**Background**

Watch repair shops clean movements by hand, moving a basket from jar to jar. This takes a watchmaker's time and leaves fluids open to the air. We want an automatic watch cleaning machine for the bench: load the parts, press start, and come back to clean, dry parts.

**Goals**

- Take one batch through five baths and warm-air drying without attention.
- Carry 100 g of watch parts and lose none of 0.3 mm or larger.
- Spin the batch both ways in the bath, then throw the fluid off at up to 1,100 rpm.
- Let the user set times and speeds.
- Keep idle jars covered, but for at most 20 s at each move.
- Let the user lift any jar out without tools.

**Constraints**

- It uses the trade's square glass jars: 94 ± 1.6 mm across, 180 mm high, mouth 82 mm.
- It must fit a bench space 460 mm wide, 480 mm deep and 800 mm high, with everything that moves but without the mains plug.
- Mass without fluids: at most 30 kg.
- Supply: 230 V, at most 200 W, through a standard detachable cord. Electrical safety to IEC 61010-1.
- Wash and rinse fluids attack many plastics, and their vapour can burn. Jars drip and sometimes slop over.
- Drying air at the parts: at most 70 °C.
- A caught finger may feel at most 150 N. After a power cut nothing may move until start is pressed.
- Duty: eight runs a day, 250 days a year, for eight years.
- Volume: 200 machines a year. Works cost: at most €1,800 each, with at most €10,000 of tooling in all.

# The design

**Six stations in a 460 mm width**

Five jars in a row take 5 × 94 = 470 mm before there is any dryer, so a row is out. Two rows of three would fit, but need two horizontal axes. A ring needs one.

A turntable under a fixed spindle would have to carry five jars with about 0.6 l each, some 6 kg that slops at every start, and the heater too. I keep the jars still and turn a head above them. The stations stand on a radius of 130 mm. The 102 mm trays, all square to the base, would touch at 102 / cos 30° = 118 mm.

The head's front corners sweep a radius of √(190² + 77²) = 205 mm.

**Reaching into a jar without moving the head**

The basket needs a 160 mm stroke. At the top it stands 6 mm over the jars, and at the bottom 20 mm over the glass floor. Raising the whole head would lift several kilograms and open and close a wide gap over the lids. Instead a carriage slides inside the head on two 10 mm rods. It weighs about 2 kg with motor, spindle and basket.

A lead screw would rely on switches at both ends. A crank limits the stroke itself. Its 40 mm radius drives a slotted lever pivoted 117 mm away, and the carriage rides 220 mm from the pivot: 2 × 220 × tan 20° = 160 mm. At 6 rpm the basket takes about 6 s to rise and 4 s to fall, and the slower rise helps draining.

Friction aside, the hardest point is mid-fall, where the carriage moves 114 mm per radian: 20 N × 0.114 m = 2.3 N m. The clutch slips at 3.5 N m, and the worm gear holds the load without power.

The lift force acts 62 mm from the spindle axis, and the bushes' centres are 38 mm apart. With friction of 0.15, 2 × 0.15 × 62 / 38 = 0.49. That is below 1, so the carriage does not jam.

**Fingers near a dead centre**

A clutch alone protects nobody where the crank is near dead centre, since its force there rises without limit. The carriage's roller therefore lies on a sprung toe, which should yield from about 60 N and give 15 mm. A fixed jaw on the lever reaches over the roller's spacer, so the carriage cannot hang behind and then drop.

On the way down, 6 mm below the top, the clutch allows 3.5 / 0.037 = 95 N, and the carriage's weight adds 20 N. Above that point the gap to the jar is too small for a finger. The force falls toward mid-stroke and rises again near the bottom, where only the jar keeps hands out.

**Turning and locking the head**

A servo would need an encoder and a brake. A six-slot Geneva drive needs neither: centres 70 mm, crank radius 35 mm, and a disc that locks each station. Each crank turn takes 10 s, of which the head moves for 3.3 s.

With the head's inertia put at 0.2 kg m², the peak torque is 0.2 × 1.35 × 0.63² = 0.11 N m, against 0.8 N m from the motor. The clutch slips at 1.2 N m, which at mid-step is 1.2 / 0.13 = 9 N at the basket.

The steel column is 40 mm across with a 28.6 mm bore. It runs in two 6008 bearings with centres 130 mm apart. A side push of 100 N at the head's top, twice what tips the machine when it stands loose, bends the column by only 46 N m at the upper bearing. At the 37.5 mm circlip groove that is 46,000 / 3,430 = 13 MPa.

**Lids that nobody has to lift**

Five lids hang on rods in one aluminium spider that turns with the head. A sixth disc slides on the quill and covers the jar in use. In the last 24 mm of the rise this disc pushes up a wire wishbone, which lifts the spider about 11 mm. The knobs take up 1 mm, so the lids clear the jars by about 10 mm. No second motor is needed.

The rear jar must rise 16.5 mm to leave its liner, and its rod is free for 25 mm.

**A basket that spins and keeps small parts**

Four mesh cups of 0.25 mm mesh stack in a stainless frame. Dividers part one cup into four, and a gauze-backed cover closes the top. Three straps lock on the holder as a bayonet under a spring. The widest points, the pin heads, pass the jar's mouth with 4 mm to spare all round.

At 1,100 rpm the cup wall sees 115² × 0.0315 = 417 m/s². If the full 100 g lies against the wall on one side, 30 mm off centre, it pulls with 40 N. At 255 mm below the carriage this gives 10.2 N m, or 78 MPa in the quill's 13.5 mm seat. So uneven a load also tips the basket on its bayonet: 40 × 34 = 1,360 N mm, against at most 13 × 36 = 470 N mm from spring and weight. The hoop then stops on the holder, but the user has to spread the parts. A catch must spare him that by keeping the straps from rising on their pins. It has to hold 1,360 / 54 = 25 N, as each strap stands 1.5 × 36 = 54 mm from the line through the other two, and must still pass the jar's mouth. The quill's stiffness is about 45 N/mm. With 0.4 kg at its end, its natural speed is near 3,000 rpm.

The brushless motor gives 0.11 N m, which is 13 W at 1,100 rpm; it is rated 35 W. Drag in the fluid has to be measured.

**Drips, warm air and mains**

The deck has no open hole under a jar. Each jar stands in a rubber liner that holds about 150 ml when the jar is out. Heater and fan hang under the earthed deck and blow up through a welded collar, which the dryer's plinth roofs over. The bought 100 W heater has a 60 °C thermostat and a thermal fuse.

Mains stays below the deck. Inlet, switch and supply sit on a chassis that slides out like a drawer. A 24 V harness runs up the hollow column from a twelve-way slip ring. The spindle's lead hangs in a free loop beside the carriage.

A self-holding relay drops out in a power cut. The head's relay works only with the carriage at its top, and the lift's only with the Geneva locked.

**Making 200 a year with little tooling**

A cast base or moulded hood would use up the tooling money and, for the casting, add mass. Base, head frame and hood are laser-cut, folded steel of 0.91 to 2.28 mm. Every bend has an inside radius of one thickness. Sheet too thin to tap mostly gets clinched or welded fasteners.

Round parts are turned: aluminium for housing, lids and holder, stainless for quill and spindle. Carriage, Geneva parts and lever seats are milled. The jar liner is the one part with its own mould, and the flat rubber rings need only steel-rule dies. Motors, bearings, jars, cups, switches and knobs are bought.

**Building and servicing it**

The deck gets its beam, trays, heater and dryer first, then column and index drive. The wired chassis slides in from the front, with the cover's leads plugged in while it stands 200 mm out. Liners, jars, spider and lids follow, then the head's floor, carriage and lift.

The quill's nose must go on before the spindle motor. An anvil in the carriage's open well can then back the spindle while the nose bearing is pushed on. The floor turns in slots to centre the basket over the dryer, and each tray is set to match. Hood and side plates come off with M3 screws.

Standing loose and dry, the machine tips at a push of about 50 N at the top. A folded bracket on each side of the base therefore takes a 5 mm screw into the bench. At a push of 100 N each bracket holds (100 − 50) × 717 / (2 × 181) = 99 N, which is about 30 MPa in its bend.

**Check against the brief**

- Five baths, drying, settings: to be tested. Stations, drives and seven knobs are there; the controller's program is still to be written.
- 100 g: missed with badly spread parts, which tip the basket at full speed. The quill's 78 MPa reverses at every turn, so its fatigue at the notch of the press fit has to be worked out; the rest is to be tested.
- Parts of 0.3 mm: mesh 0.25 mm and divider gaps 0.1 mm; to be tested with real parts.
- 1,100 rpm, both ways: met in air with the parts well spread; washing drag to be tested.
- Jars open at most 20 s: met, about 14 s for the jar just left.
- Jars out without tools: met, also at the rear.
- Jar size: met. The liner is 96 mm inside, for 95.6 mm at most.
- Space: met, 424 wide over the brackets, 428 deep and 717 mm high with the head's sweep.
- Mass: met. The pieces add up to about 25 kg, more than the 22 kg first estimated.
- 230 V, 200 W, detachable cord: met while drying, with an IEC C14 inlet. The heater takes 100 W, spindle and fan 38 W, which is about 145 W with the supply's losses. Missed for a moment if the spindle starts with the heater on: 4.3 A × 24 V + 100 W = 203 W, even without losses. The controller must keep the heater off until the spindle is up to speed. Other short peaks are to be tested.
- IEC 61010-1: to be tested, above all vapour near the heater, which can reach 120 °C. First the vapour off a wet basket has to be worked out against the fan's air and the fluids' explosive limits.
- Air at most 70 °C: to be tested.
- Fluids, drips and slops: to be tested with the fluids in use, above all on liners, seals and the acetal guide tube.
- Finger at most 150 N: missed where a jar has been taken out. The basket then comes within 26 mm of the liner near the lower dead centre, where the clutch sets no limit to the force on a hand. The lever's jaw must be sprung like the toe and stay well below 150 − 20 = 130 N to the end of its travel, which has to be worked out. The carriage, not the crank, must then work the bottom switch, or the basket would start to spin on the hand. Elsewhere to be tested; I expect 70 N over the cover disc and 120 N over the spider.
- No restart after a power cut: met by the self-holding relay.
- Duty: 16,000 runs × 6 = 96,000 lift turns. The lift has ball-bearing rollers, and its bronze bushes slide 96,000 × 0.32 m = 31 km; wear and the gear motors' life to be tested.
- Cost and tooling: not costed, so neither €1,800 nor €10,000 is shown. Folded sheet, bought drives and a single mould serve both, but parts, hours and tools must still be priced.

Weak spots, all still open:

- The Geneva pin passes 1.8 mm under the hub's flange, and nothing adjusts that gap. The tolerances between them have to be added up.
- A finger caught under the basket is freed by power or by forcing the clutch. The jaw's spring must be soft enough, and have enough travel left, for the basket to be lifted off by hand, which has to be tested.
- The lids cushion the jars shut but are no pressure seal. How much vapour escapes has to be measured.
- Plugs with the same number of ways can still be swapped, in the head even the lift motor's with a switch's. Only the test run shows it. The lift motor needs a three-way plug, and each switch, each lamp and the fan a plug that fits no other header.
- The brackets need two holes in the bench. Until they are screwed down, a push of about 50 N at the top tips the dry machine. The buyer has yet to be asked whether the bench may be drilled.

I have yet to draw the basket's catch and the sprung jaw with its switch, so the model that follows lacks them. I will not release it without both.

design.py (build123d, millimetres) builds the pieces and their assembly, and ends with product, the parts list, where each made piece names the folder of its shop programs. Part 1 of 4:

FILE: design.py
"""Automatic watch cleaning machine: five jars and a dryer round a column, and a head that carries a spinning basket from one to the next."""

import math

from build123d import *


def polar(radius, angle, centre=(0, 0)):
    return (centre[0] + radius * math.cos(math.radians(angle)), centre[1] + radius * math.sin(math.radians(angle)))


def four(x, y, centre=(0, 0)):
    return [(centre[0] + i * x, centre[1] + j * y) for i in (-1, 1) for j in (-1, 1)]


# Sheet gauges; every bend has an inside radius of one thickness
THIN, SHEET, PLATE, THICK = 0.91, 1.52, 2.28, 4.76
CLEAR = {3: 3.4, 4: 4.5, 5: 5.5, 6: 6.6}  # clearance holes
PITCH = {3: 0.5, 4: 0.7, 5: 0.8, 6: 1.0}
CLINCH_HOLE, CLINCH_STUD = {3: 4.2, 4: 5.4, 5: 6.4}, 4  # sheet is too thin to tap: it takes self-clinching nuts and studs
STANDOFF_D = {3: 4.2, 4: 7.1}
BLIND_NUT_HOLE, BLIND_NUT_DEPTH, BLIND_STANDOFF_DEPTH = 6.4, 7, 12  # closed at one end, so that no liquid creeps along the thread
LARGE_WASHER = {3: (3.2, 9, 0, 0.8), 4: (4.3, 12, 0, 1.6)}  # ISO 7093 and DIN 7349; they bridge wide holes
TIGHT, SEAT, SLIP = 0.02, 0.01, 0.02  # holes are so much under size for dowels and for outer rings, and so much over for shafts with a set screw

# Base; its pieces are drawn about the middle of the deck's top face
BASE_W, BASE_D, BASE_H, FOOT_H, FOOT_D = 376, 400, 102, 20, 20
DECK = FOOT_H + BASE_H
RETURN = 30  # flanges on which the chassis slides in like a drawer
FEET = four(168, 181)
BRACKET_W, BRACKET_H, BRACKET_L, BRACKET_GAP = 24, 45, 50, 1  # the gap is over the bench
BRACKET_SCREWS, BENCH_SCREW = ((-15, 37), (15, 37)), (14, 0)
CHASSIS_W, CHASSIS_FRONT, CHASSIS_BACK, CHASSIS_WALL = 369, -198, 193, 100
CHASSIS_LIP, INLET_WALL = 12, (80, 72)  # height of the turned-up rear edge; its width and height where it carries the inlet
CHASSIS_Z = SHEET - BASE_H
LEAN = 12
FRONT = Plane((0, CHASSIS_FRONT, CHASSIS_Z), x_dir=(1, 0, 0), z_dir=(0, -math.cos(math.radians(LEAN)), math.sin(math.radians(LEAN))))
PANEL_W, PANEL_H, PANEL_FOOT, PANEL_MID = 366, 93, 5, 50  # a strip of the chassis shows under the panel
PANEL_SCREWS = four(178, 35, (0, PANEL_MID))
FITTING_Y, FITTING_X, FITTING_D = 45.5, (-146, -106, -66, 66, 106, 146), 12
SQUARE_LAMP, ROCKER = (13, 9), (14, 28.5)  # cut-outs
ROCKER_BEZEL, ROCKER_SEAL, ROCKER_SEAL_ROOM = (20, 31), 1, 0.8  # the gasket under the bezel, free and squeezed
PANEL_EARTH, WELD_FLANGE = (126, 63), 0.8  # a stud welded to the panel's back
INLET_AT, INLET, INLET_SCREWS = (-125, -60), (27.5, 31.5), ((-18, 0), (18, 0))  # x and z on the chassis's rear edge
WINDOW_W, WINDOW_SILL, ROOF_Z, ROOF_L, ROOF_ANGLE = 60, -80, -30, 25, 70  # the cord is plugged in through the rear wall, under a flap that is bent out as a roof
ROOF_TIP = polar(ROOF_L, ROOF_ANGLE - 90, (BASE_D / 2 - SHEET, ROOF_Z))
SUPPLY_VENTS = (70, 100)  # in the floor, where no spill reaches
COVER_EARTH, CHASSIS_EARTH, INLET_EARTH, EARTH_STUD_L, SHORT_STUD_L = (-75, -92), (100, -125), (-45, 140), 20, 10
CORD_CLIP_AT, CORD_CLIP_T, CORD_CLIP_LOOP, CORD_CLIP_BORE = (55, -97), 2, 12, 7.5  # under the deck, it anchors the heater's flex and the cover's earth wire
EARTH_NUT, EARTH_LUG, EARTH_WASHER = 3.2, 0.8, 0.5  # on a welded stud stands a nut, then each wire's own lug, washer and nut
COUPLER, COUPLER_AT, COUPLER_SCREWS, COUPLER_FLANGE = (26, 32, 14), (100, -55), ((-18, 0), (18, 0)), 2  # parts the heater's flex and the cover's earth from the chassis
SUPPLY, SUPPLY_AT, SUPPLY_SCREWS = (97, 129, 30), (-125, 92), ((-16.5, 13.5), (16.5, 13.5))
RELAY_BOARD, RELAY_BOARD_AT, BOARD_T, BOARD_POST = (110, 120), (-120, -80), 1.6, 8
RELAY_BOARD_HOLES = four(50, 55)

# Stations
REACH, DRYER_ANGLE, STATIONS = 130, -90, 6
DRYER_AT = (0, -REACH)
JAR_ANGLES = [DRYER_ANGLE + k * 360 / STATIONS for k in range(1, STATIONS)]
JARS = [polar(REACH, a) for a in JAR_ANGLES]
PLINTH_POST = 28
TRAY_W, PLINTH_W, TRAY_H = 102, 100, PLINTH_POST - SHEET + THIN
DECK_STUD_L, STUD_HOLE = 8, 7  # studs are welded on, so that the deck has no hole under a jar; the wide holes over them let each tray be set under the basket
TRAY_HOLES = ((-28, 0), (28, 0))
TRAY_STUDS = [(x + a, y + b) for x, y in JARS for a, b in TRAY_HOLES]
LINER_IN, LINER_WALL, LINER_R, LINER_DRAFT, LINER_LEAD = 96, 1.5, 2, 1, 1.2  # takes a jar of 94 +-1.6
LINER_SEAT, LINER_FLOOR, LINER_LIP, LINER_RIB, LINER_RIB_W = 10, 2, 1.5, 80, 3  # a square rib holds the floor clear of the tray's studs
JAR_W, JAR_R, JAR_WALL, JAR_FLOOR, NECK_D, MOUTH_D = 94, 13, 3.2, 6, 90, 82
JAR_Z, JAR_TOP = DECK + THIN + LINER_SEAT, 313
DRYER_D, DRYER_WALL, DRYER_TOP, VENT_D, VENT_DOWN = 88.9, 2, 277, 7, 17
VENT_ANGLES = range(30, 360, 60)
DRYER_Z = DECK + TRAY_H
DRYER_SEAT, DRYER_RING_H, DRYER_RING_T, DRYER_WELD = 85.5, 8, 2.5, 1.2
DRYER_SCREWS = [polar(37, a) for a in range(0, 360, 90)]
FAN_W, FAN_H, FAN_PITCH, AIR_D, HEATER_H, HEATER_LEAD = 60, 25, 50, 56, 20, (-38, 20)  # heater and fan hang under the earthed deck
FAN_SCREWS = four(FAN_PITCH / 2, FAN_PITCH / 2)
COLLAR_D, COLLAR_WALL, COLLAR_H = 41.275, 1.5, 12
AIR_SLOTS, AIR_SLOT_R, AIR_SLOT_W, AIR_SLOT_ARC = 6, 28.5, 6, 40  # outside the collar
DRAIN_W, DRAIN_H, DRAIN_ANGLES = 12, 3, (180, 270)  # notches in the plinth's left and rear walls

# Column and its bearings
BEAM_L, BEAM_W, BEAM_H, BEAM_STUDS = 366, 146, 22, four(150, 54)
COLUMN_D, COLUMN_BORE, COLUMN_END_D, PLUG_D, PLUG_H = 40, 28.575, 38, 29, 6
SHANK_D = COLUMN_D - 0.1  # above its seat the upper bearing slides freely
MAIN_BEARING = (COLUMN_D, 68, 15)
HOUSING_D, HOUSING_BORE, HOUSING_TOP, HOUSING_SPIGOT = 88.9, 63.5, 281, 71
HOUSING_SEAM, SEAM_W, SEAM_DEPTH = 264, 0.9, 0.5
HOUSING_SCREWS = [polar(40, a) for a in range(45, 360, 90)]
CAP_D, CAP_H = 85, 14
CAP_SCREWS = [polar(38, a) for a in range(0, 360, 120)]
LOWER_BEARING_Z, UPPER_BEARING_Z = DECK - SHEET, HOUSING_TOP - 1 - CAP_H - MAIN_BEARING[2]
CAP_SEAT, CAP_TAP, HOUSING_TAP = UPPER_BEARING_Z + MAIN_BEARING[2] - 0.1 - DECK, 9, 12
CLIP_T, CLIP_GROOVE = 1.75, (37.5, 1.85)  # DIN 471 for a 40 mm shaft
HUB_D, HUB_FLANGE, HUB_BOSS, HUB_L, HUB_SET_Z = 68, 7, 48, 24, 19
HUB_PCD, HEAD_TRIM = 59, 1.5  # in its slots the head can be set so far each way on the hub, which is 3 degrees
HUB_SCREWS, FLOOR_SCREWS = ([polar(HUB_PCD / 2, a) for a in range(start, 360, 60)] for start in (30, 0))
WHEEL_SCREWS = FLOOR_SCREWS[::2]
KEY, KEY_L, KEY_SUNK = 6, 16, 3.5  # DIN 6885 A
HUB_KEYWAY = COLUMN_END_D / 2 + KEY - KEY_SUNK + 0.3
COLUMN_FOOT, COLUMN_JOINT = 92.5, 160  # column and foot are two pieces
SPIGOT_D, SPIGOT_L, FOOT_BORE, COLUMN_PIN = 30, 30, 19, 4

# Geneva index drive
GENEVA_C, GENEVA_PIN, GENEVA_LOCK, GENEVA_T, GENEVA_PLAY = 70, 8, 27, 6.35, 0.5
GENEVA_CRANK = GENEVA_C * math.sin(math.pi / STATIONS)
GENEVA_R = GENEVA_C * math.cos(math.pi / STATIONS)
GENEVA_Z = COLUMN_FOOT + HUB_L - HUB_FLANGE - GENEVA_T
ARM_T, ARM_TIP, LOCK_H, GENEVA_PIN_L = 8.5, 7, 7, 14  # the pin is pressed in flush with the arm's underside, and passes under the hub's flange
HOME_PIN, HOME_R = 4, 38
MOTOR_POST, CENTRE_TRIM = 30, 1  # in its slots the motor plate can be set so far each way
MOTOR_POSTS = four(85, 46, (27, 0))
MOTOR_PLATE_Z = DECK - SHEET - MOTOR_POST - PLATE
SLIP_STUDS = [polar(17.5, a) for a in range(60, 360, 120)]
SLIP_STUB, SLIP_ROTOR, SLIP_FLANGE = 7.8, 9, 2.4
PLUG_RING = (PLUG_D + 0.6, SLIP_STUB - 0.6)  # rubber, before it is squeezed in
SHAFT_D, SHAFT_L, JOURNAL_D, SHAFT_SHOULDER = 10, 15, 12, 5.5  # of both gear motors; the cranks stand on the shoulder
CRANK_KEY, CRANK_KEY_L, CRANK_KEY_SUNK, CRANK_KEY_Z = 3, 8, 1.8, 4.5  # DIN 6885 B; a set screw bears on its middle
CRANK_KEY_TOP = SHAFT_D / 2 - CRANK_KEY_SUNK + CRANK_KEY
CRANK_KEYWAY = CRANK_KEY_TOP + 0.2
ARM_Z = MOTOR_PLATE_Z + SHAFT_SHOULDER
GEARBOX, GEARBOX_PILOT, GEARBOX_SCREWS, GEAR_MOTOR_END = (40, 58, 36), 16, four(14, 20, (0, 10)), 95
SWITCH_T, SWITCH_HOLES, SWITCH_HINGE = 10.3, ((-23.1, -21.1), (-0.9, -10.8)), (-21, -6)
SWITCH_PUSH, SWITCH_TILT, TRIP_TILT, SWITCH_SWING = 2.2, 6.05, 3.85, 8  # a lever trips after 1.4 and is pushed 0.8 further; degrees when pushed, when it trips, and at its end
SWITCH_SEAT = 6  # holes in which each switch can be set 1.5 every way

# Head; its pieces are drawn about the column's axis at the head's underside
HEAD_Z, HEAD_W, HEAD_H, HEAD_BACK = 428, 154, 289, 125
HEAD_OUTLINE = [(HEAD_BACK, HEAD_H), (-167, HEAD_H), (-190, 91), (-190, 64), (-171, 0)]
SIDE_X = HEAD_W / 2 - 2 - SHEET  # inner face of the side plates
LOW_SCREWS, HIGH_SCREWS = ([(y, z) for y in (-139, 91)] for z in (10, 273))
SIDE_SCREWS = LOW_SCREWS + HIGH_SCREWS
HOOD_SCREWS, BACK_SCREWS, REAR_SCREWS = [(x, -160) for x in (-52, 0, 52)], [(x, 116.5) for x in (-48, 48)], [(x, 273) for x in (-45, 45)]
NAMEPLATE, NAMEPLATE_Z = (77, 20), 78
FLOOR_TOP, FLOOR_FRONT, FLANGE_H = THIN + PLATE, -168, 20
KNOB_D, KNOB_H, KNOB_PITCH, KNOB_TOP, KNOB_CAP = 25, 17, 40, 214, 20
KNOBS = [(-30, KNOB_TOP - k * KNOB_PITCH) for k in range(4)] + [(-75, KNOB_TOP - (k + 0.5) * KNOB_PITCH) for k in range(3)]
TICKS, TICK_FROM, TICK_TO, KNOB_SWEEP = 11, 14, 17.5, 300
BOARD_SCREWS, BOARD_GAP = [(-83, 252), (98, 252), (-83, 85), (-30, 52)], 12
BOARD_OUTLINE = [(-91, 260), (-91, 77), (-45, 44), (-14, 44), (106, 200), (106, 260)]
POT_PINS, POT_HOLE = [(x, -14) for x in (-5, 0, 5)], 1.3
COLUMN_TOP = HEAD_Z + THIN - HUB_FLANGE + HUB_L

# Lift: crank and slotted lever
STROKE, ABOVE, SPIN_OFF = 160, 24, -66  # the carriage stands ABOVE short of its top; at SPIN_OFF the basket is out of the liquid and the jar still shut
ROD_D, ROD_L, RODS = 10, 279, [(x, -REACH) for x in (-40, 40)]
ROD_SEAT, ROD_SPIGOT, ROD_TAP, ROD_SCREW_L = 8, 1.3, 12, 10  # reamed holes in floor and top take the rods' spigots
TOP_Z, TOP_FRONT = FLOOR_TOP + ROD_L + SHEET, -158
WALL_X, WALL_FRONT, WALL_BACK, WALL_FLANGE = -36, -92, 118, 24
WALL_STUDS, WALL_TOP_SCREWS = [(WALL_X + 13, y) for y in (-75, 55, 100)], [(WALL_X - 15, y) for y in (-75, 100)]
PIVOT_Y, PIVOT_Z, CRANK_OFFSET, CRANK_R, LEVER_REACH = 105, 117, 117, 40, 220
CRANK_AT = (PIVOT_Y - CRANK_OFFSET, PIVOT_Z)
CRANK_HUB, CRANK_TIP, CRANK_T, CAM_DWELL = 12, 9, 9.53, 16
CAM_LEAD = 13.8  # a switch trips so many degrees before the middle of the cam reaches it
CRANK_X = WALL_X - SHAFT_SHOULDER - CRANK_T  # outer face of the crank, and left end of the carriage
ROLLER = (5, 16, 5)
LEVER_W, LEVER_X = 30, CRANK_X - 1.1
BUSH_D, BUSH_L, BUSH_FLANGE = 14, 12, (17, 2)
CARRIAGE_D, CARRIAGE_H = 58, 50
CARRIAGE_Z = PIVOT_Z + STROKE / 2 - ABOVE - CARRIAGE_H / 2
CARRIAGE_TOP = CARRIAGE_Z + ABOVE + CARRIAGE_H  # its top face at the top of the stroke
TOP_SWITCH_Y, WALL_EAR = -105, (-113, 2.5, 22)  # the carriage itself works the top switch; front edge of the wall's ear for it, its gap over the carriage, its height
ROLLER_SPACER, JAW_GAP = (10, 7), 0.5  # the carriage's roller lies on the lever's sprung toe, and its spacer under the lever's jaw
TOE_AT, TOE_HUB, TOE_ARM, TOE_ARM_W, TOE_ARM_ANGLE = 180, 13, 36, 10, 108
TOE_PIN, TOE_PIN_L, TOE_PIN_R, TOE_WINDOW = 4, 10, 20, 10  # a pin of the lever stands in a wider hole of the toe, and ends its swing both ways
TOE_SWING = 4 * math.degrees(math.asin((TOE_WINDOW - TOE_PIN) / 4 / TOE_PIN_R))
ANCHOR_AT, ANCHOR_D, ANCHOR_L, TOE_ANCHOR_L, ANCHOR_NECK, ANCHOR_END = (44, 9.5), 5, 16, 10, (3.2, 2), 3  # necked pins in lever and toe take the spring's hooks
TOE_SPRING_D, TOE_SPRING_WIRE, TOE_SPRING_COILS, TOE_SPRING_FREE = 12, 1.8, 38, 95
SPINDLE_MOTOR, MOTOR_PILOT, MOTOR_SCREWS, MOTOR_SHAFT = (57, 55), 38.1, four(23.57, 23.57), 17


def lever_angle(lift):
    return math.degrees(math.atan((STROKE / 2 - ABOVE + lift) / LEVER_REACH))


def crank_angle(lift):
    """On the slow, rising stroke; measured upward from the front."""
    return lever_angle(lift) + math.degrees(math.asin(CRANK_OFFSET * math.sin(math.radians(lever_angle(lift))) / CRANK_R))


CRANK_TOP = math.degrees(math.acos(-CRANK_R / CRANK_OFFSET))
CRANK_STOPS = {"bottom": 360 - CRANK_TOP, "spin": 360 + crank_angle(SPIN_OFF), "park": 360 + crank_angle(0)}  # parked, the basket is clear and the jars are shut
LIFT_STOPS = ["top", *CRANK_STOPS]

# Spindle and basket
QUILL_D, QUILL_BORE, QUILL_SEAT, QUILL_IN = 14.287, 11.112, 13.5, 13.5
NOSE_D, NOSE_Z, NOSE_H = 20, 363.5, 16.5
NOSE_THREAD, NOSE_PITCH, NOSE_IN, NOSE_RELIEF, NOSE_BORE, QUILL_TAP = 12, 1, 7, (10.6, 1.5), 8.6, 9  # the nose screws into the quill
NOSE_SPANNER, NOSE_SPANNER_Z = (3, 2.5), 13.5  # two blind holes for a pin spanner
SPINDLE_D, SPINDLE_END, SHAFT_FLAT = 9.525, 8, 3.5
NOSE_JOURNAL = SPINDLE_END - 0.01  # the middle of 8 g6: the nose bearing's inner ring is pushed on without denting its races
NOSE_SEAL, NOSE_BEARING, NOSE_BEARING_Z = (8, 16, 5), (8, 16, 5), 5.5
TOP_BEARING, TOP_BEARING_Z = (8, 22, 7), 14
COUPLING_D, COUPLING_L, COUPLING_SETS = 18, 24, (6.5, 18)
WIPER_D, WIPER_FLOAT = 19, 0.5
HOLDER_D, HOLDER_Z, HOLDER_H, HOLDER_WEB, HOLDER_HUB, HOLDER_RIM, HOLDER_PIN_Z, HOLDER_LEAD = 68.2, 351.5, 10.5, 2.5, 20, 4, 4, 1
HOLDER_PORT, HOLDER_PORTS = 12, [polar(22, a) for a in range(30, 360, 60)]
STRAP_ANGLES, STRAP_W, STRAP_FROM, STRAP_TO, BASKET_TURN = (0, 120, 240), 9.5, 301, 361, -45
BAYONET_PIN, BAYONET_NECK, BAYONET_HEAD = 3, (3.6, 2.3), (5.6, 0.5)
BAYONET_PLAY, BAYONET_NOTCH, BAYONET_ENTRY = 0.2, 1.2, 5
RING_D, RING_H = 68.8, 6
HOOP_Z, HOOP_H, HOOP_BORE = 345, 5, 66.4  # ties the straps under the holder, round the top cup's rim
BASKET_Z, BASKET_PITCH, BASKETS, BASKET_D, CUP_D, MESH, RIM_Z, RIM_H = 295, 13, 4, 66, 63, 0.4, 10, 4  # 3.5 stay free over the top rim: 1.2 for the bayonet, the rest for cups that come out high
STACK_TOP, FINE = BASKET_Z + BASKETS * BASKET_PITCH, 0.61
GAUZE_D, COVER_WINDOW, COVER_WINDOWS = 60, 14, [polar(21, a) for a in range(0, 360, 60)]
SPRING_D, SPRING_WIRE, SPRING_FREE = 23.6, 1.4, 20
SPRING_BORE = SPRING_D - 2 * SPRING_WIRE
BEAD_D, BEAD_LAND, BEAD_RAMP, SPRING_GROOVE = SPRING_BORE + 0.8, 0.3, 3.175, 1.5  # the spring's end coil snaps over a bead on the holder's hub
SPRING_L = HOLDER_Z + HOLDER_H - HOLDER_WEB - STACK_TOP - FINE

# Lids
LID_D, LID_H, LID_CONE = 102, 6.5, (17, 4.5, 12.5)
SPANNER_HOLE, SPANNER_HOLES = (4.2, 2.3), ((-24, 0), (24, 0))  # blind, for a pin spanner
GASKET, GASKET_SUNK = (97, 72, 2), 1.5
LID_Z = JAR_TOP + GASKET[2] - GASKET_SUNK
COVER_Z, COVER_CONE = 371.5, (22, 8.5, 15.5)
COVER_BORE, COVER_LAND, COVER_RELIEF = 14.6, 3, 16  # a short land lets the disc lie askew on a jar without cocking
LID_ROD_D, LID_ROD_L, LID_ROD_THREAD, KNOB_THREAD = 5, 88, 10, 15
LID_ROD_Z = LID_Z + LID_CONE[2] - LID_ROD_THREAD
ROD_KNOB = (14, 10, 19)
SPIDER_TOP, SPIDER_HUB, SPIDER_TIP, SPIDER_ROOT = 389, 46, 11, 24
TUBE_D, TUBE_FLANGE, TUBE_GUIDE = 45, (61, 5), 96
TUBE_Z = UPPER_BEARING_Z + MAIN_BEARING[2] + CLIP_T
TUBE_SCREWS = [polar(26.5, a) for a in range(90, 360, 120)]
GUIDE_PIN_D, GUIDE_PIN_L, GUIDE_PIN_AT = 7.938, 46, (0, -39.5)
WIRE_D, WIRE_BEND, WIRE_X, WIRE_STUB, WIRE_LEG, WIRE_L, WIRE_NOSE = 4.5, 7, 42, 57, 174, 224, 9
POST_X, POST_Y, POST_Z, POST_D, POST_END = 53, 104, 412, 8, 4
STUD_X, STUD_D, STUD_NECK, STUD_H = 35.5, 16, 7, 19
SHORT_TAP = 7  # in pin, studs and posts
LID_LEVER_TILT = 6.22

# Sockets on the boards: (x, y, ways)
SOCKET_PITCH, SOCKET_H, HARNESS_WAYS = 2.5, 10, 12
POWER_PITCH, POWER_H, POWER_HOLE = 3.96, 16, 1.7  # for supply and spindle
RELAY_SOCKETS = {"supply": (-25, 50, 2), "slip ring": (20, 50, HARNESS_WAYS), "index motor": (44, 30, 4), "step switch": (44, 15, 2), "home switch": (44, 0, 2), "fan": (44, -15, 3),
                 "heat switch": (-32, -50, 2), "hold switch": (-16, -50, 2), "heat lamp": (0, -50, 3), "run lamp": (16, -50, 3), "start": (32, -50, 5)}
MAINS_SOCKET, MAINS_PITCH = (-44, 0), 7.62
TIMER_SOCKETS = {"slip ring": (-5, 120, HARNESS_WAYS), "spindle": (55, 238, 5), "lift motor": (10, 245, 2), **{f"{name} switch": (-80, 232 - 14 * k, 2) for k, name in enumerate(LIFT_STOPS)}}


# ---------------------------------------------------------------- sketches and features that several pieces use
def inset(corners, by, closed=False):
    """The same line of corners, moved to its left."""
    points = [Vector(*c) for c in corners]
    ends = zip(points, points[1:] + points[:1]) if closed else zip(points, points[1:])
    left = [(b - a).normalized().rotate(Axis.Z, 90) for a, b in ends]
    pairs = zip(left[-1:] + left[:-1], left) if closed else zip(left[:1] + left, left + left[-1:])
    return [tuple(p + (m + n) * (by / (1 + m.dot(n))))[:2] for p, (m, n) in zip(points, pairs)]


def folded(plane, t, *corners):
    """Section of a folded sheet: its outer face turns left at the corners."""
    with BuildSketch(plane) as section:
        with BuildLine():
            FilletPolyline(*corners, radius=2 * t)
            FilletPolyline(*(inner := inset(corners, t)), radius=t)
            Line(corners[0], inner[0])
            Line(corners[-1], inner[-1])
        make_face()
    return section.sketch


def profile(*points):
    """Half section (radius, z) of a turned piece."""
    with BuildSketch(Plane.XZ) as section:
        with BuildLine():
            Polyline(*points, close=True)
        make_face()
    return section.sketch


def ring(bore, outside, z0, z1, edge=0.3):
    """Half section of a ring with its four edges broken."""
    r, R = bore / 2, outside / 2
    return profile((r, z0 + edge), (r + edge, z0), (R - edge, z0), (R, z0 + edge), (R, z1 - edge), (R - edge, z1), (r + edge, z1), (r, z1 - edge))


def groove(d, z, width):
    """Turned into the outside, from z upward."""
    revolve(profile((d / 2, z), (d, z), (d, z + width), (d / 2, z + width)), Axis.Z, mode=Mode.SUBTRACT)


def link(plane, length, root, tip):
    """Two circles, length apart along x, with their tangents."""
    slope = math.degrees(math.acos((root - tip) / length))
    with BuildSketch(plane) as outline:
        with BuildLine():
            ThreePointArc(polar(root, slope), (-root, 0), polar(root, -slope))
            Line(polar(root, -slope), polar(tip, -slope, (length, 0)))
            ThreePointArc(polar(tip, -slope, (length, 0)), (length + tip, 0), polar(tip, slope, (length, 0)))
            Line(polar(tip, slope, (length, 0)), polar(root, slope))
        make_face()
    return outline.sketch


def block(x0, x1, y0, y1, z0, z1, mode=Mode.ADD):
    with Locations(((x0 + x1) / 2, (y0 + y1) / 2, (z0 + z1) / 2)):
        Box(abs(x1 - x0), abs(y1 - y0), abs(z1 - z0), mode=mode)


def boss(d, z0, z1, places=((0, 0),), plane=Plane.XY, mode=Mode.ADD):
    with Locations(*(plane.location * Pos(x, y, (z0 + z1) / 2) for x, y in places)):
        Cylinder(d / 2, abs(z1 - z0), mode=mode)


def holes(d, places, plane=Plane.XY, reach=5):
    """Holes through a sheet that lies within reach of the plane."""
    boss(d, -reach, reach, places, plane, Mode.SUBTRACT)


def tap_drill_depth(d, depth):
    return depth + 3 * PITCH[d]


def drilled(d, depth, places):
    """Blind holes that go down from the places (x, y, z), with the drill's point."""
    hole = Solid.revolve(profile((0, 0), (d / 2, 0), (d / 2, -depth), (0, -depth - 0.3 * d)).face(), 360, Axis.Z)
    with Locations(*places):
        add(hole, mode=Mode.SUBTRACT)


def tapped(d, depth, places=((0, 0),), plane=Plane.XY):
    """Blind tapped holes that go into the plane's face, with the tap drill's point."""
    core, deep = (d - PITCH[d]) / 2, tap_drill_depth(d, depth)
    hole = Solid.revolve(profile((0, 0), (d / 2, 0), (d / 2, -depth), (core, -depth), (core, -deep), (0, -deep - 0.6 * core)).face(), 360, Axis.Z)
    with Locations(*(plane.location * Pos(*at) for at in places)):
        add(hole, mode=Mode.SUBTRACT)


def facing(origin, normal):
    return Plane(origin, z_dir=normal)


def radial(angle, radius, z):
    """The plane that touches a round piece there, facing out."""
    return Plane((*polar(radius, angle), z), x_dir=(*polar(1, angle + 90), 0), z_dir=(*polar(1, angle), 0))


def pan(width, height, t):
    """A square pan that opens upward; its walls meet at the corners with a slit of 0.2"""
    for plane in (Plane.XZ, Plane.YZ):
        extrude(folded(plane, t, (-width / 2, height), (-width / 2, 0), (width / 2, 0), (width / 2, height)), width / 2 - 2 * t, both=True)
    with Locations((0, 0, height / 2 + t + 0.25)):
        with PolarLocations(width / 2 - t / 2, 4):
            Box(t, width - 2 * t - 0.3, height - 2 * t - 0.5)


def keyed_bore(height):
    """A crank's seat on its gear motor, with the keyway and the set screw toward -x."""
    holes(SHAFT_D + SLIP, [(0, 0)], reach=height)
    block(-CRANK_KEYWAY, 0, -CRANK_KEY / 2, CRANK_KEY / 2, 0, height, Mode.SUBTRACT)
    holes(4, [(0, 0)], radial(180, CRANK_HUB, CRANK_KEY_Z), CRANK_HUB)


def power_pins(x, y, ways):
    return [(x + (k - (ways - 1) / 2) * POWER_PITCH, y) for k in range(ways)]


def switch_holes(place):
    return [tuple((place * Pos(*hole)).position)[:2] for hole in SWITCH_HOLES]


# Cam switches lie with their lever's crest toward the cam
INDEX_SWITCHES = [Pos(GENEVA_C + GENEVA_CRANK + ARM_TIP - SWITCH_PUSH, 0) * Rot(0, 0, 90), Pos(SWITCH_PUSH - HOME_R - HOME_PIN / 2, 0) * Rot(0, 0, -90)]
WALL = Plane((WALL_X - PLATE, *CRANK_AT), x_dir=(0, -1, 0), z_dir=(-1, 0, 0))  # the wall's left face, about the crank
LIFT_SWITCHES = [Pos(CRANK_AT[0] - TOP_SWITCH_Y, CARRIAGE_TOP - SWITCH_PUSH - PIVOT_Z, SWITCH_T) * Rot(180, 0, 0),
                 *(Pos(*polar(CRANK_R + CRANK_TIP - SWITCH_PUSH, a + CAM_LEAD)) * Rot(0, 0, a + CAM_LEAD + 90) for a in CRANK_STOPS.values())]
REAR, CHASSIS_REAR = (Plane((0, y, 0), x_dir=(1, 0, 0), z_dir=(0, -1, 0)) for y in (BASE_D / 2, CHASSIS_BACK))
WALL_GROMMET = (-75, 60)
MAINS_RUN, TOP_RUN = (162, 170), 152  # the inlet's wires follow the chassis's right and rear edges, the top switch's the wall's upper edge
CHASSIS_TIES = [(10, -14, 0), (146, -50, 90), (60, 0, 0), *((x, MAINS_RUN[1], 0) for x in (-20, 125)), *((MAINS_RUN[0], y, 90) for y in (70, -50))]  # cable ties: place and turn
WALL_TIES, LOOP_TIE = [(-64, -15, 90), (-30, -88, 0), (-30, 84, 0), (-50, TOP_RUN, 0), (70, TOP_RUN, 0)], (50, 76)


# ---------------------------------------------------------------- base
def make_base_cover():
    x, y, bend = BASE_W / 2, BASE_D / 2, 2 * SHEET
    with BuildPart() as cover:
        extrude(folded(Plane.XZ, SHEET, (x - RETURN, -BASE_H), (x, -BASE_H), (x, 0), (-x, 0), (-x, -BASE_H), (RETURN - x, -BASE_H)), y, both=True)
        block(-x, x, y - bend, y, -bend - 0.5, 0, Mode.SUBTRACT)
        extrude(folded(Plane.YZ, SHEET, (y, CHASSIS_Z + 0.5), (y, 0), (y - 20, 0)), x - bend, both=True)  # rear wall
        holes(HOUSING_SPIGOT + 0.2, [(0, 0)])
        holes(CLEAR[5], HOUSING_SCREWS)
        holes(BLIND_NUT_HOLE, [(a, b - REACH) for a, b in FAN_SCREWS])
        holes(COLLAR_D + 0.2, [DRYER_AT])
        holes(STANDOFF_D[4], [(a, b - REACH) for a, b in DRYER_SCREWS])
        holes(CLEAR[5], FEET, Plane.XY.offset(-BASE_H))
        holes(CLINCH_HOLE[3], [(a, BRACKET_GAP + b - DECK) for a, b in BRACKET_SCREWS], Plane.YZ, BASE_W)
        with BuildSketch(REAR):
            with Locations((INLET_AT[0], WINDOW_SILL)):
                RectangleRounded(WINDOW_W, ROOF_Z + bend + 1 - WINDOW_SILL, 0.7, align=(Align.CENTER, Align.MIN))
        extrude(amount=SHEET, mode=Mode.SUBTRACT)
        extrude(folded(Plane.YZ.offset(INLET_AT[0]), SHEET, (y - SHEET, ROOF_Z + 8), (y - SHEET, ROOF_Z), ROOF_TIP), WINDOW_W / 2 - SHEET, both=True)
    return cover.part


def make_bench_bracket():
    """Holds the base down on the bench; it ends just above it, so that its screw draws the rubber feet down"""
    with BuildPart() as bracket:
        extrude(folded(Plane.XZ.offset(-BRACKET_L / 2), PLATE, (0, BRACKET_H), (0, 0), (BRACKET_W, 0)), BRACKET_L, dir=(0, -1, 0))
        fillet(bracket.edges().filter_by(Axis.Z).group_by(Axis.X)[-1], 5)
        holes(CLEAR[3], BRACKET_SCREWS, Plane.YZ)
        holes(CLEAR[5], [BENCH_SCREW])
    return bracket.part


def make_chassis():
    """Floor, leaning front and turned-up rear edge of the base; it carries the electrics with the inlet, so that no wire ahead of the main switch leaves it"""
    top = FRONT.from_local_coords((0, CHASSIS_WALL))
    floor = Plane.XY.offset(CHASSIS_Z)
    with BuildPart() as chassis:
        extrude(folded(Plane.YZ, SHEET, (top.Y, top.Z), (CHASSIS_FRONT, CHASSIS_Z), (CHASSIS_BACK, CHASSIS_Z), (CHASSIS_BACK, top.Z)), CHASSIS_W / 2, both=True)
        with BuildSketch(CHASSIS_REAR):
            with Locations((0, CHASSIS_Z + CHASSIS_LIP)):
                Rectangle(BASE_W, BASE_H, align=(Align.CENTER, Align.MIN))
            with Locations((INLET_AT[0], CHASSIS_Z)):
                RectangleRounded(*INLET_WALL, 4, align=(Align.CENTER, Align.MIN), mode=Mode.SUBTRACT)
            with Locations(INLET_AT):
                RectangleRounded(INLET[0] + 0.4, INLET[1] + 0.4, 2)
        extrude(amount=SHEET, mode=Mode.SUBTRACT)
        holes(CLEAR[3], [(INLET_AT[0] + a, INLET_AT[1] + b) for a, b in INLET_SCREWS], CHASSIS_REAR)
        with BuildSketch(FRONT):
            with Locations((0, FITTING_Y)):
                RectangleRounded(330, 56, 6)
        extrude(amount=-SHEET, mode=Mode.SUBTRACT)
        holes(CLINCH_HOLE[3], PANEL_SCREWS, FRONT, 2)
        with BuildSketch(floor):  # air intakes, from under the machine
            with Locations(DRYER_AT, SUPPLY_VENTS):
                with GridLocations(10, 1, 9, 1):
                    SlotOverall(70, 4, rotation=90)
        extrude(amount=SHEET, mode=Mode.SUBTRACT)
        holes(CLINCH_HOLE[5], FEET, floor)
        holes(CLINCH_HOLE[3], [(COUPLER_AT[0] + a, COUPLER_AT[1] + b) for a, b in COUPLER_SCREWS], floor)
        holes(STANDOFF_D[3], [(RELAY_BOARD_AT[0] + a, RELAY_BOARD_AT[1] + b) for a, b in RELAY_BOARD_HOLES], floor)
        holes(CLEAR[3], [(SUPPLY_AT[0] + a, SUPPLY_AT[1] + b) for a, b in SUPPLY_SCREWS], floor)
    return chassis.part


def make_control_panel():
    with BuildPart() as panel:
        with BuildSketch():
            with Locations((0, PANEL_FOOT + PANEL_H / 2)):
                RectangleRounded(PANEL_W, PANEL_H, 1)
            for x, cutout in ((FITTING_X[3], SQUARE_LAMP), (FITTING_X[5], ROCKER)):
                with Locations((x, FITTING_Y)):
                    Rectangle(cutout[0] + 0.2, cutout[1] + 0.2, mode=Mode.SUBTRACT)
        extrude(amount=SHEET)
        holes(FITTING_D + 0.3, [(FITTING_X[k], FITTING_Y) for k in (0, 1, 2, 4)])
        holes(CLEAR[3], PANEL_SCREWS)
    return panel.part


def make_beam():
    """Stiffens the deck under the column and carries the index drive"""
    with BuildPart() as beam:
        extrude(folded(Plane.YZ, PLATE, (BEAM_W / 2, -BEAM_H), (BEAM_W / 2, 0), (-BEAM_W / 2, 0), (-BEAM_W / 2, -BEAM_H)), BEAM_L / 2, both=True)
        with BuildSketch():
            with Locations((-115, 0), (115, 0)):
                RectangleRounded(116, 72, 12)
        extrude(amount=-PLATE, mode=Mode.SUBTRACT)
        holes(HOUSING_BORE, [(0, 0)])
        holes(CLEAR[5], HOUSING_SCREWS)
        holes(STUD_HOLE, BEAM_STUDS)
        holes(STANDOFF_D[4], MOTOR_POSTS)
    return beam.part


def make_jar_tray():
    """Places the liner, whose lip covers its cut edge."""
    with BuildPart() as tray:
        pan(TRAY_W, TRAY_H - LINER_LIP - 0.2, THIN)
        holes(STUD_HOLE, TRAY_HOLES)
    return tray.part


LINER_H = TRAY_H - THIN


def make_jar_liner():
    """A tight rubber cup: it holds drips and slops, lifts out to be emptied, and leads the jar in with no steel on the glass"""
    under, lip = LINER_SEAT - LINER_FLOOR, LINER_H - LINER_LIP
    with BuildPart() as liner:
        with BuildSketch(Plane.XY.offset(under)):
            RectangleRounded(LINER_IN + 2 * LINER_WALL, LINER_IN + 2 * LINER_WALL, LINER_R + LINER_WALL)
        extrude(amount=lip - under, taper=-LINER_DRAFT)
        with BuildSketch(Plane.XY.offset(lip)):
            RectangleRounded(TRAY_W, TRAY_W, 1)
        extrude(amount=LINER_LIP)
        with BuildSketch(Plane.XY.offset(LINER_SEAT)):
            RectangleRounded(LINER_IN, LINER_IN, LINER_R)
        extrude(amount=LINER_H - LINER_SEAT, taper=-LINER_DRAFT, mode=Mode.SUBTRACT)
        chamfer(liner.faces().sort_by(Axis.Z)[-1].inner_wires()[0].edges(), LINER_LEAD)
        with BuildSketch():
            RectangleRounded(LINER_RIB, LINER_RIB, 2 * LINER_RIB_W)
            RectangleRounded(LINER_RIB - 2 * LINER_RIB_W, LINER_RIB - 2 * LINER_RIB_W, LINER_RIB_W, mode=Mode.SUBTRACT)
        extrude(amount=under)
    return liner.part


def make_air_collar():
    """Welded tight into the deck: the warm air rises through it, and liquid on the deck runs round it"""
    with BuildPart() as collar:
        with BuildSketch():
            Circle(COLLAR_D / 2)
            Circle(COLLAR_D / 2 - COLLAR_WALL, mode=Mode.SUBTRACT)
        extrude(amount=COLLAR_H)
    return collar.part


def make_dryer_plinth():
    """A pan that stands upside down. Its top is the dryer's floor and roofs the air collar; drips fall through the slots outside that, and run out on to the open deck by the notches in its rim"""
    with BuildPart() as plinth:
        pan(PLINTH_W, TRAY_H, THIN)
        holes(CLEAR[4], DRYER_SCREWS)
        with BuildSketch():
            for k in range(AIR_SLOTS):
                with BuildLine(mode=Mode.PRIVATE) as middle:
                    CenterArc((0, 0), AIR_SLOT_R, k * 360 / AIR_SLOTS - AIR_SLOT_ARC / 2, AIR_SLOT_ARC)
                SlotArc(middle.edge(), AIR_SLOT_W)
        extrude(amount=THIN, both=True, mode=Mode.SUBTRACT)
        for angle in DRAIN_ANGLES:
            with BuildSketch(radial(angle, PLINTH_W / 2, TRAY_H)):
                SlotOverall(DRAIN_W, 2 * DRAIN_H)
            extrude(amount=-THIN, mode=Mode.SUBTRACT)
    return plinth.part


def make_dryer_tube():
    r, h = DRYER_D / 2, DRYER_TOP - DRYER_Z
    with BuildPart() as tube:
        revolve(profile((DRYER_SEAT / 2 + 0.3, 0), (r - 0.3, 0), (r, 0.3), (r, h - 0.3), (r - 0.3, h), (r - DRYER_WALL + 0.3, h), (r - DRYER_WALL, h - 0.3),
                        (r - DRYER_WALL, DRYER_RING_H), (DRYER_SEAT / 2, DRYER_RING_H), (DRYER_SEAT / 2, 0.3)), Axis.Z)
        for angle in VENT_ANGLES:
            holes(VENT_D, [(0, 0)], radial(angle, r, h - VENT_DOWN))
    return tube.part


def make_dryer_ring():
    """Welded into the dryer's foot and dressed flush, to screw it down by"""
    r = DRYER_SEAT / 2 - 0.04
    with BuildPart() as foot:
        revolve(profile((HOUSING_BORE / 2, 0), (r - DRYER_WELD, 0), (r, DRYER_WELD), (r, DRYER_RING_H - 0.5), (r - 0.5, DRYER_RING_H), (r - 1.6, DRYER_RING_H), (r - 1.6, DRYER_RING_T),
                        (HOUSING_BORE / 2, DRYER_RING_T)), Axis.Z)
        holes(CLEAR[4], DRYER_SCREWS)
    return foot.part


def make_relay_board():
    """The bare board"""
    with BuildPart() as board:
        with BuildSketch():
            Rectangle(*RELAY_BOARD)
        extrude(amount=BOARD_T)
        holes(3.2, RELAY_BOARD_HOLES)
        holes(POWER_HOLE, power_pins(*RELAY_SOCKETS["supply"]))
    return board.part


# ---------------------------------------------------------------- column and index drive
def make_column_housing():
    r, seat, bore = HOUSING_D / 2, MAIN_BEARING[1] / 2, HOUSING_BORE / 2
    top, low, upper = HOUSING_TOP - DECK, LOWER_BEARING_Z - DECK + MAIN_BEARING[2] + 0.5, UPPER_BEARING_Z - DECK
    cap, spigot = CAP_SEAT, -SHEET + 0.1
    with BuildPart() as housing:
        revolve(profile((seat + 0.4, spigot), (HOUSING_SPIGOT / 2 - 0.3, spigot), (HOUSING_SPIGOT / 2, spigot + 0.3), (HOUSING_SPIGOT / 2, 0), (r - 0.4, 0), (r, 0.4), (r, top - 0.4), (r - 0.4, top),
                        (CAP_D / 2 + 0.4, top), (CAP_D / 2, top - 0.4), (CAP_D / 2, cap), (seat + 0.5, cap), (seat, cap - 0.5), (seat, upper), (bore, upper), (bore, low), (seat, low), (seat, spigot + 0.4)), Axis.Z)
        groove(HOUSING_D - 2 * SEAM_DEPTH, HOUSING_SEAM - DECK, SEAM_W)
        tapped(5, HOUSING_TAP, [(a, -b) for a, b in HOUSING_SCREWS], Plane((0, 0, 0), x_dir=(1, 0, 0), z_dir=(0, 0, -1)))
        tapped(4, CAP_TAP, CAP_SCREWS, Plane.XY.offset(cap))
    return housing.part


def make_bearing_cap():
    """Holds the upper bearing's outer ring and shields it; the guide tube dips into it"""
    r, bore = CAP_D / 2 - 0.1, TUBE_D / 2 + 0.3
    with BuildPart() as cap:
        revolve(profile((30, 0), (r - 0.5, 0), (r, 0.5), (r, CAP_H - 0.5), (r - 0.5, CAP_H), (bore + 0.5, CAP_H), (bore, CAP_H - 0.5), (bore, 3), (30, 3)), Axis.Z)
        holes(CLEAR[4], CAP_SCREWS, reach=CAP_H)
    return cap.part


COLUMN_L, FOOT_L = COLUMN_TOP - COLUMN_JOINT, COLUMN_JOINT - COLUMN_FOOT
COLUMN_GROOVES = (UPPER_BEARING_Z - COLUMN_JOINT - CLIP_GROOVE[1], TUBE_Z - COLUMN_JOINT - CLIP_GROOVE[1])
HUB_SEAT, FOOT_SEAT = COLUMN_END_D - 0.02, COLUMN_END_D - 0.09  # ground and turned


def column_end(bore, seat, outside):
    """Half section of an end that takes a plug inside and a hub outside."""
    r, end, plug = outside / 2, seat / 2, PLUG_D / 2
    return [(bore / 2, PLUG_H), (plug, PLUG_H), (plug, 0.4), (plug + 0.4, 0), (end - 0.6, 0), (end, 0.6), (end, HUB_L), (r - 0.3, HUB_L), (r, HUB_L + 0.8)]


def keyway(z):
    with BuildSketch(Plane.XZ.offset(COLUMN_END_D / 2 - KEY_SUNK)) as slot:
        with Locations((0, z)):
            SlotOverall(KEY_L, KEY, rotation=90)
    return slot.sketch


def make_column():
    r, seat, step = COLUMN_D / 2, SPIGOT_D / 2, COLUMN_GROOVES[1] + CLIP_GROOVE[1] / 2
    with BuildPart() as column:
        revolve(profile((COLUMN_BORE / 2, SPIGOT_L + 1), (seat, SPIGOT_L + 1), (seat, 0.6), (seat + 0.6, 0), (r - 0.3, 0), (r, 0.8), (r, step), (SHANK_D / 2, step),
                        *((a, COLUMN_L - z) for a, z in reversed(column_end(COLUMN_BORE, HUB_SEAT, SHANK_D)))), Axis.Z)
        for z in COLUMN_GROOVES:
            groove(CLIP_GROOVE[0], z, CLIP_GROOVE[1])
        extrude(keyway(COLUMN_L - HUB_L / 2), KEY, mode=Mode.SUBTRACT)
        holes(COLUMN_PIN - TIGHT, [(0, 0)], radial(-90, r, SPIGOT_L / 2), r)
    return column.part


def make_column_foot():
    """Pressed and pinned into the column; runs in the lower bearing and carries the Geneva wheel"""
    r, spigot, bore, top = COLUMN_D / 2, SPIGOT_D / 2 + 0.025, FOOT_BORE / 2, FOOT_L + SPIGOT_L
    with BuildPart() as foot:
        revolve(profile(*column_end(FOOT_BORE, FOOT_SEAT, COLUMN_D), (r, FOOT_L), (spigot, FOOT_L), (spigot, top - 1.5), (spigot - 0.5, top), (bore + 1, top), (bore, top - 1)), Axis.Z)
        extrude(keyway(HUB_L / 2), KEY, mode=Mode.SUBTRACT)
        holes(COLUMN_PIN - TIGHT, [(0, 0)], radial(-90, r, FOOT_L + SPIGOT_L / 2), r)
    return foot.part


def make_column_hub():
    """One joins the head to the column, the other the Geneva wheel."""
    bore = COLUMN_END_D / 2
    with BuildPart() as hub:
        revolve(profile((bore + 0.3, 0), (HUB_D / 2 - 0.5, 0), (HUB_D / 2, 0.5), (HUB_D / 2, HUB_FLANGE - 0.5), (HUB_D / 2 - 0.5, HUB_FLANGE), (HUB_BOSS / 2 - 0.05, HUB_FLANGE),
                        (HUB_BOSS / 2 - 0.05, HUB_L - 0.6), (HUB_BOSS / 2 - 0.65, HUB_L), (bore + 0.3, HUB_L), (bore, HUB_L - 0.3), (bore, 0.3)), Axis.Z)
        block(0, HUB_KEYWAY, -KEY / 2, KEY / 2, 0, HUB_L, Mode.SUBTRACT)
        holes(5, HUB_SCREWS, reach=HUB_FLANGE)
        holes(5, [(0, 0)], radial(180, HUB_BOSS / 2, HUB_SET_Z), 8)
    return hub.part


def make_column_plug():
    """A rubber ring: the slip ring's flexible coupling at the column's foot, and the harness's grommet at its top"""
    with BuildPart() as plug:
        with BuildSketch():
            Circle(PLUG_RING[0] / 2)
            Circle(PLUG_RING[1] / 2, mode=Mode.SUBTRACT)
        extrude(amount=PLUG_H)
    return plug.part

def make_geneva_wheel():
    """One slot and one locking arc for each station"""
    with BuildPart() as wheel:
        with BuildSketch() as outline:
            Circle(GENEVA_R)
            with PolarLocations(GENEVA_C, STATIONS):
                Circle(GENEVA_LOCK + GENEVA_PLAY / 2, mode=Mode.SUBTRACT)
            with PolarLocations(GENEVA_C - 0.5, STATIONS, 180 / STATIONS):
                SlotCenterToCenter(2 * GENEVA_CRANK, GENEVA_PIN + GENEVA_PLAY, mode=Mode.SUBTRACT)
            fillet([v for v in outline.vertices() if math.hypot(v.X, v.Y) > GENEVA_R - 0.1], 0.6)
        extrude(amount=GENEVA_T)
        holes(HUB_BOSS, [(0, 0)], reach=GENEVA_T)
        holes(CLEAR[5], WHEEL_SCREWS, reach=GENEVA_T)
        holes(HOME_PIN - TIGHT, [(-HOME_R, 0)], reach=GENEVA_T)
    return wheel.part


def make_geneva_crank():
    """One turn moves the head on by one station; the arm's tip works the step switch"""
    with BuildPart() as crank:
        with BuildSketch() as arm:
            Circle(GENEVA_LOCK)
            with Locations((GENEVA_CRANK / 2, 0)):
                SlotCenterToCenter(GENEVA_CRANK, 2 * ARM_TIP)
            fillet([v for v in arm.vertices() if 1 < v.X < GENEVA_LOCK and abs(v.Y) > 1], 7)
        extrude(amount=ARM_T)
        with BuildSketch(Plane.XY.offset(ARM_T)):  # locking disc, cut away where the wheel passes
            Circle(GENEVA_LOCK)
            with Locations((GENEVA_C, 0)):
                Circle(GENEVA_R + 1, mode=Mode.SUBTRACT)
        extrude(amount=LOCK_H)
        keyed_bore(ARM_T + LOCK_H)
        holes(GENEVA_PIN - TIGHT, [(GENEVA_CRANK, 0)], reach=ARM_T)
        holes(CLEAR[4], [(0, 0)], radial(180, GENEVA_LOCK, CRANK_KEY_Z), GENEVA_LOCK - CRANK_HUB)
    return crank.part


def make_motor_plate():
    """Carries index motor, slip ring and two cam switches; it is tightened with a shim of half the Geneva's play at the locking disc"""
    with BuildPart() as plate:
        with BuildSketch():
            with Locations((36, 0)):
                RectangleRounded(208, 108, 6)
            with Locations(*MOTOR_POSTS):
                SlotCenterToCenter(2 * CENTRE_TRIM, CLEAR[4], mode=Mode.SUBTRACT)
        extrude(amount=PLATE)
        holes(SLIP_STUB + 4, [(0, 0)])
        holes(GEARBOX_PILOT + 0.1, [(GENEVA_C, 0)])
        holes(CLINCH_STUD, SLIP_STUDS)
        holes(CLEAR[4], [(GENEVA_C + a, b) for a, b in GEARBOX_SCREWS])
        holes(SWITCH_SEAT, [at for place in INDEX_SWITCHES for at in switch_holes(place)])
    return plate.part


# ---------------------------------------------------------------- head
def make_head_floor():
    """A channel on the column's hub, on which the whole head stands"""
    back = HEAD_BACK - 3
    with BuildPart() as floor:
        extrude(folded(Plane.XZ.offset(-back), PLATE, (-SIDE_X, FLANGE_H), (-SIDE_X, THIN), (SIDE_X, THIN), (SIDE_X, FLANGE_H)), back - FLOOR_FRONT, dir=(0, -1, 0))
        holes(HUB_BOSS + 0.2, [(0, 0)])
        holes(ROD_SEAT, RODS)
        holes(WIPER_D, [DRYER_AT])
        with BuildSketch(Plane.XY.offset(THIN)):
            with Locations(GUIDE_PIN_AT):  # the guide pin is held sideways only
                SlotOverall(10, 8.3, rotation=90)
            with PolarLocations(HUB_PCD / 2, len(HUB_SCREWS)):
                SlotCenterToCenter(2 * HEAD_TRIM, CLEAR[5], rotation=90)
        extrude(amount=PLATE, mode=Mode.SUBTRACT)
        holes(CLEAR[4], [(-POST_X, POST_Y), (POST_X, POST_Y)])
        holes(CLINCH_STUD, WALL_STUDS)
        holes(CLINCH_HOLE[3], HOOD_SCREWS + BACK_SCREWS)
        holes(CLINCH_HOLE[3], LOW_SCREWS, Plane.YZ, SIDE_X)
    return floor.part


def make_frame_wall():
    """Carries the lift drive and ties the head's top to its floor"""
    left, top, length = WALL_X - PLATE, TOP_Z - SHEET, WALL_BACK - WALL_FRONT
    end = Plane.XZ.offset(-WALL_BACK)
    with BuildPart() as wall:
        extrude(folded(end, PLATE, (left, PIVOT_Z), (left, FLOOR_TOP), (WALL_X + WALL_FLANGE, FLOOR_TOP)), length, dir=(0, -1, 0))
        extrude(folded(end, PLATE, (WALL_X, PIVOT_Z), (WALL_X, top), (left - WALL_FLANGE, top)), length, dir=(0, -1, 0))
        with BuildSketch(Plane.YZ.offset(left)):  # ear for the top switch
            with Locations((WALL_EAR[0], CARRIAGE_TOP + WALL_EAR[1])):
                RectangleRounded(2 * (WALL_FRONT - WALL_EAR[0]), WALL_EAR[2], 3, align=Align.MIN)
        extrude(amount=PLATE)
        with BuildSketch(Plane.XY.offset(FLOOR_TOP)):  # room for the hub and its screws
            with Locations((WALL_X + WALL_FLANGE, 0)):
                RectangleRounded(2 * (WALL_FLANGE + PLATE + 3), 84, 3)
        extrude(amount=14, mode=Mode.SUBTRACT)
        with BuildSketch(Plane.YZ.offset(WALL_X)):  # windows
            with Locations((13, 236)):
                RectangleRounded(160, 52, 10)
            with Locations((75, 58), (-52, 58)):
                RectangleRounded(54, 56, 10)
        extrude(amount=-PLATE, mode=Mode.SUBTRACT)
        holes(CLEAR[4], WALL_STUDS, Plane.XY.offset(FLOOR_TOP))
        holes(CLINCH_HOLE[4], WALL_TOP_SCREWS, Plane.XY.offset(top))
        holes(GEARBOX_PILOT + 0.1, [(0, 0)], WALL)
        holes(CLEAR[4], GEARBOX_SCREWS, WALL)
        holes(CLEAR[6], [(-CRANK_OFFSET, 0)], WALL)
        holes(SWITCH_SEAT, [at for place in LIFT_SWITCHES for at in switch_holes(place)], WALL)
        holes(14, [WALL_GROMMET], WALL)
    return wall.part


def make_head_top():
    """Holds the guide rods and the covers at the top"""
    back, low = HEAD_BACK - 2 * THIN, TOP_Z - FLANGE_H
    with BuildPart() as top:
        extrude(folded(Plane.XZ.offset(-TOP_FRONT), SHEET, (SIDE_X, low), (SIDE_X, TOP_Z), (-SIDE_X, TOP_Z), (-SIDE_X, low)), back - 2 * SHEET - TOP_FRONT, dir=(0, 1, 0))
        extrude(folded(Plane.YZ, SHEET, (back, low), (back, TOP_Z), (back - 20, TOP_Z)), SIDE_X - 2 * SHEET, both=True)
        with BuildSketch(Plane.XY.offset(TOP_Z)):
            with Locations((10, 5)):
                RectangleRounded(80, 170, 12)
        extrude(amount=-SHEET, mode=Mode.SUBTRACT)
        holes(ROD_SEAT, RODS, Plane.XY.offset(TOP_Z))
        holes(CLEAR[4], WALL_TOP_SCREWS, Plane.XY.offset(TOP_Z))
        holes(CLINCH_HOLE[3], HIGH_SCREWS, Plane.YZ, SIDE_X)
        holes(CLINCH_HOLE[3], REAR_SCREWS, Plane.XZ.offset(-back))
    return top.part


def make_hood():
    with BuildPart() as hood:
        extrude(folded(Plane.YZ, THIN, (HEAD_BACK, HEAD_H - 24), *HEAD_OUTLINE, (HOOD_SCREWS[0][1] + 8, 0)), HEAD_W / 2, both=True)
        holes(CLEAR[3], HOOD_SCREWS)
        holes(CLEAR[3], REAR_SCREWS, Plane.XZ.offset(-HEAD_BACK))
    return hood.part


def make_head_back():
    """Closes the head behind"""
    y = HEAD_BACK - THIN
    with BuildPart() as back:
        extrude(folded(Plane.YZ, THIN, (BACK_SCREWS[0][1] - 5.5, 0), (y, 0), (y, TOP_Z)), HEAD_W / 2, both=True)
        with BuildSketch(Plane.XZ.offset(-y)):  # vents
            with Locations((0, 225)):
                with GridLocations(1, 10, 1, 5):
                    SlotOverall(90, 4)
        extrude(amount=THIN, mode=Mode.SUBTRACT)
        holes(CLEAR[3], BACK_SCREWS)
        holes(CLEAR[3], REAR_SCREWS, Plane.XZ.offset(-y))
    return back.part


def side_outline():
    """The side plates lie inside the hood with a narrow joint all round."""
    corners = [(HEAD_BACK - THIN, 0), (HEAD_BACK - THIN, HEAD_H), *HEAD_OUTLINE[1:]]
    with BuildSketch() as outline:
        Polygon(*inset(corners, THIN + 0.3, closed=True), align=None)
        fillet(outline.vertices(), 1.5)
    return outline.sketch


def make_side_plate():
    with BuildPart() as plate:
        extrude(side_outline(), SHEET, dir=(0, 0, 1))
        holes(CLEAR[3], SIDE_SCREWS)
    return plate.part


TICK_ANGLES = [90 + KNOB_SWEEP * (k / (TICKS - 1) - 0.5) for k in range(TICKS)]


def make_knob_plate():
    with BuildPart() as plate:
        extrude(side_outline(), SHEET, dir=(0, 0, 1))
        holes(CLEAR[3], SIDE_SCREWS + BOARD_SCREWS)
        holes(10.3, KNOBS)
        with BuildSketch(Plane.XY.offset(SHEET)):  # engraved scales
            with Locations(*(Pos(*polar((TICK_FROM + TICK_TO) / 2, a, at)) * Rot(0, 0, a) for at in KNOBS for a in TICK_ANGLES)):
                Rectangle(TICK_TO - TICK_FROM, 0.4)
        extrude(amount=-0.3, mode=Mode.SUBTRACT)
    return plate.part


def make_nameplate():
    with BuildPart() as plate:
        with BuildSketch():
            RectangleRounded(*NAMEPLATE, 1.5)
        extrude(amount=THIN)
    return plate.part


def make_timer_board():
    """Drawn as seen from inside the head: its x is the head's -y"""
    with BuildPart() as board:
        with BuildSketch():
            Polygon(*((-y, z) for y, z in reversed(BOARD_OUTLINE)), align=None)
        extrude(amount=BOARD_T, dir=(0, 0, 1))
        holes(3.2, [(-y, z) for y, z in BOARD_SCREWS])
        holes(POWER_HOLE, power_pins(*TIMER_SOCKETS["spindle"]))
        holes(POT_HOLE, [(a - y, z + b) for y, z in KNOBS for a, b in POT_PINS])
    return board.part


# ---------------------------------------------------------------- lift
def make_lift_crank():
    """Its tip is the cam for the bottom, spin and park switches"""
    with BuildPart() as crank:
        with BuildSketch():
            add(link(Plane.XY, CRANK_R, CRANK_HUB, CRANK_TIP - 1))
            with BuildLine(mode=Mode.PRIVATE) as dwell:
                CenterArc((0, 0), CRANK_R, -CAM_DWELL / 2, CAM_DWELL)
            SlotArc(dwell.edge(), 2 * CRANK_TIP)
        extrude(amount=CRANK_T, dir=(0, 0, 1))
        keyed_bore(CRANK_T)
        holes(5, [(CRANK_R, 0)], reach=CRANK_T)
    return crank.part


LEVER_L, LEVER_SLOT, LEVER_SLOT_L = LEVER_REACH + 24, ROLLER[1] + 0.15, 2 * CRANK_R + 2
JAW_FROM, JAW_Y, JAW_R = LEVER_REACH - 10, ROLLER_SPACER[0] / 2 + JAW_GAP, 5


def make_lift_lever():
    """The crank's roller runs in its slot. Its jaw reaches over the carriage's pin, so that the carriage cannot stay behind and fall: on an obstacle the crank stops and its clutch slips"""
    with BuildPart() as lever:
        with BuildSketch() as outline:
            Circle(LEVER_W / 2)
            Rectangle(LEVER_L, LEVER_W, align=(Align.MIN, Align.CENTER))
            fillet(outline.vertices().group_by(Axis.X)[-1], 2)
            with Locations((CRANK_OFFSET, 0)):
                SlotCenterToCenter(LEVER_SLOT_L, LEVER_SLOT, mode=Mode.SUBTRACT)
            with Locations((JAW_FROM, JAW_Y)):
                RectangleRounded(2 * LEVER_W, 2 * LEVER_W, JAW_R, align=(Align.MIN, Align.MAX), mode=Mode.SUBTRACT)
        extrude(amount=THICK)
        holes(BUSH_D, [(0, 0)])
        holes(5, [(TOE_AT, 0)])
        holes(TOE_PIN - TIGHT, [(TOE_AT + TOE_PIN_R, 0)])
        holes(ANCHOR_D, [ANCHOR_AT])
    return lever.part


TOE_Z, TOE_L, TOE_FROM, TOE_Y, TOE_SOLE = THICK + 1, LEVER_L - TOE_AT, 29, -ROLLER[1] / 2, -18
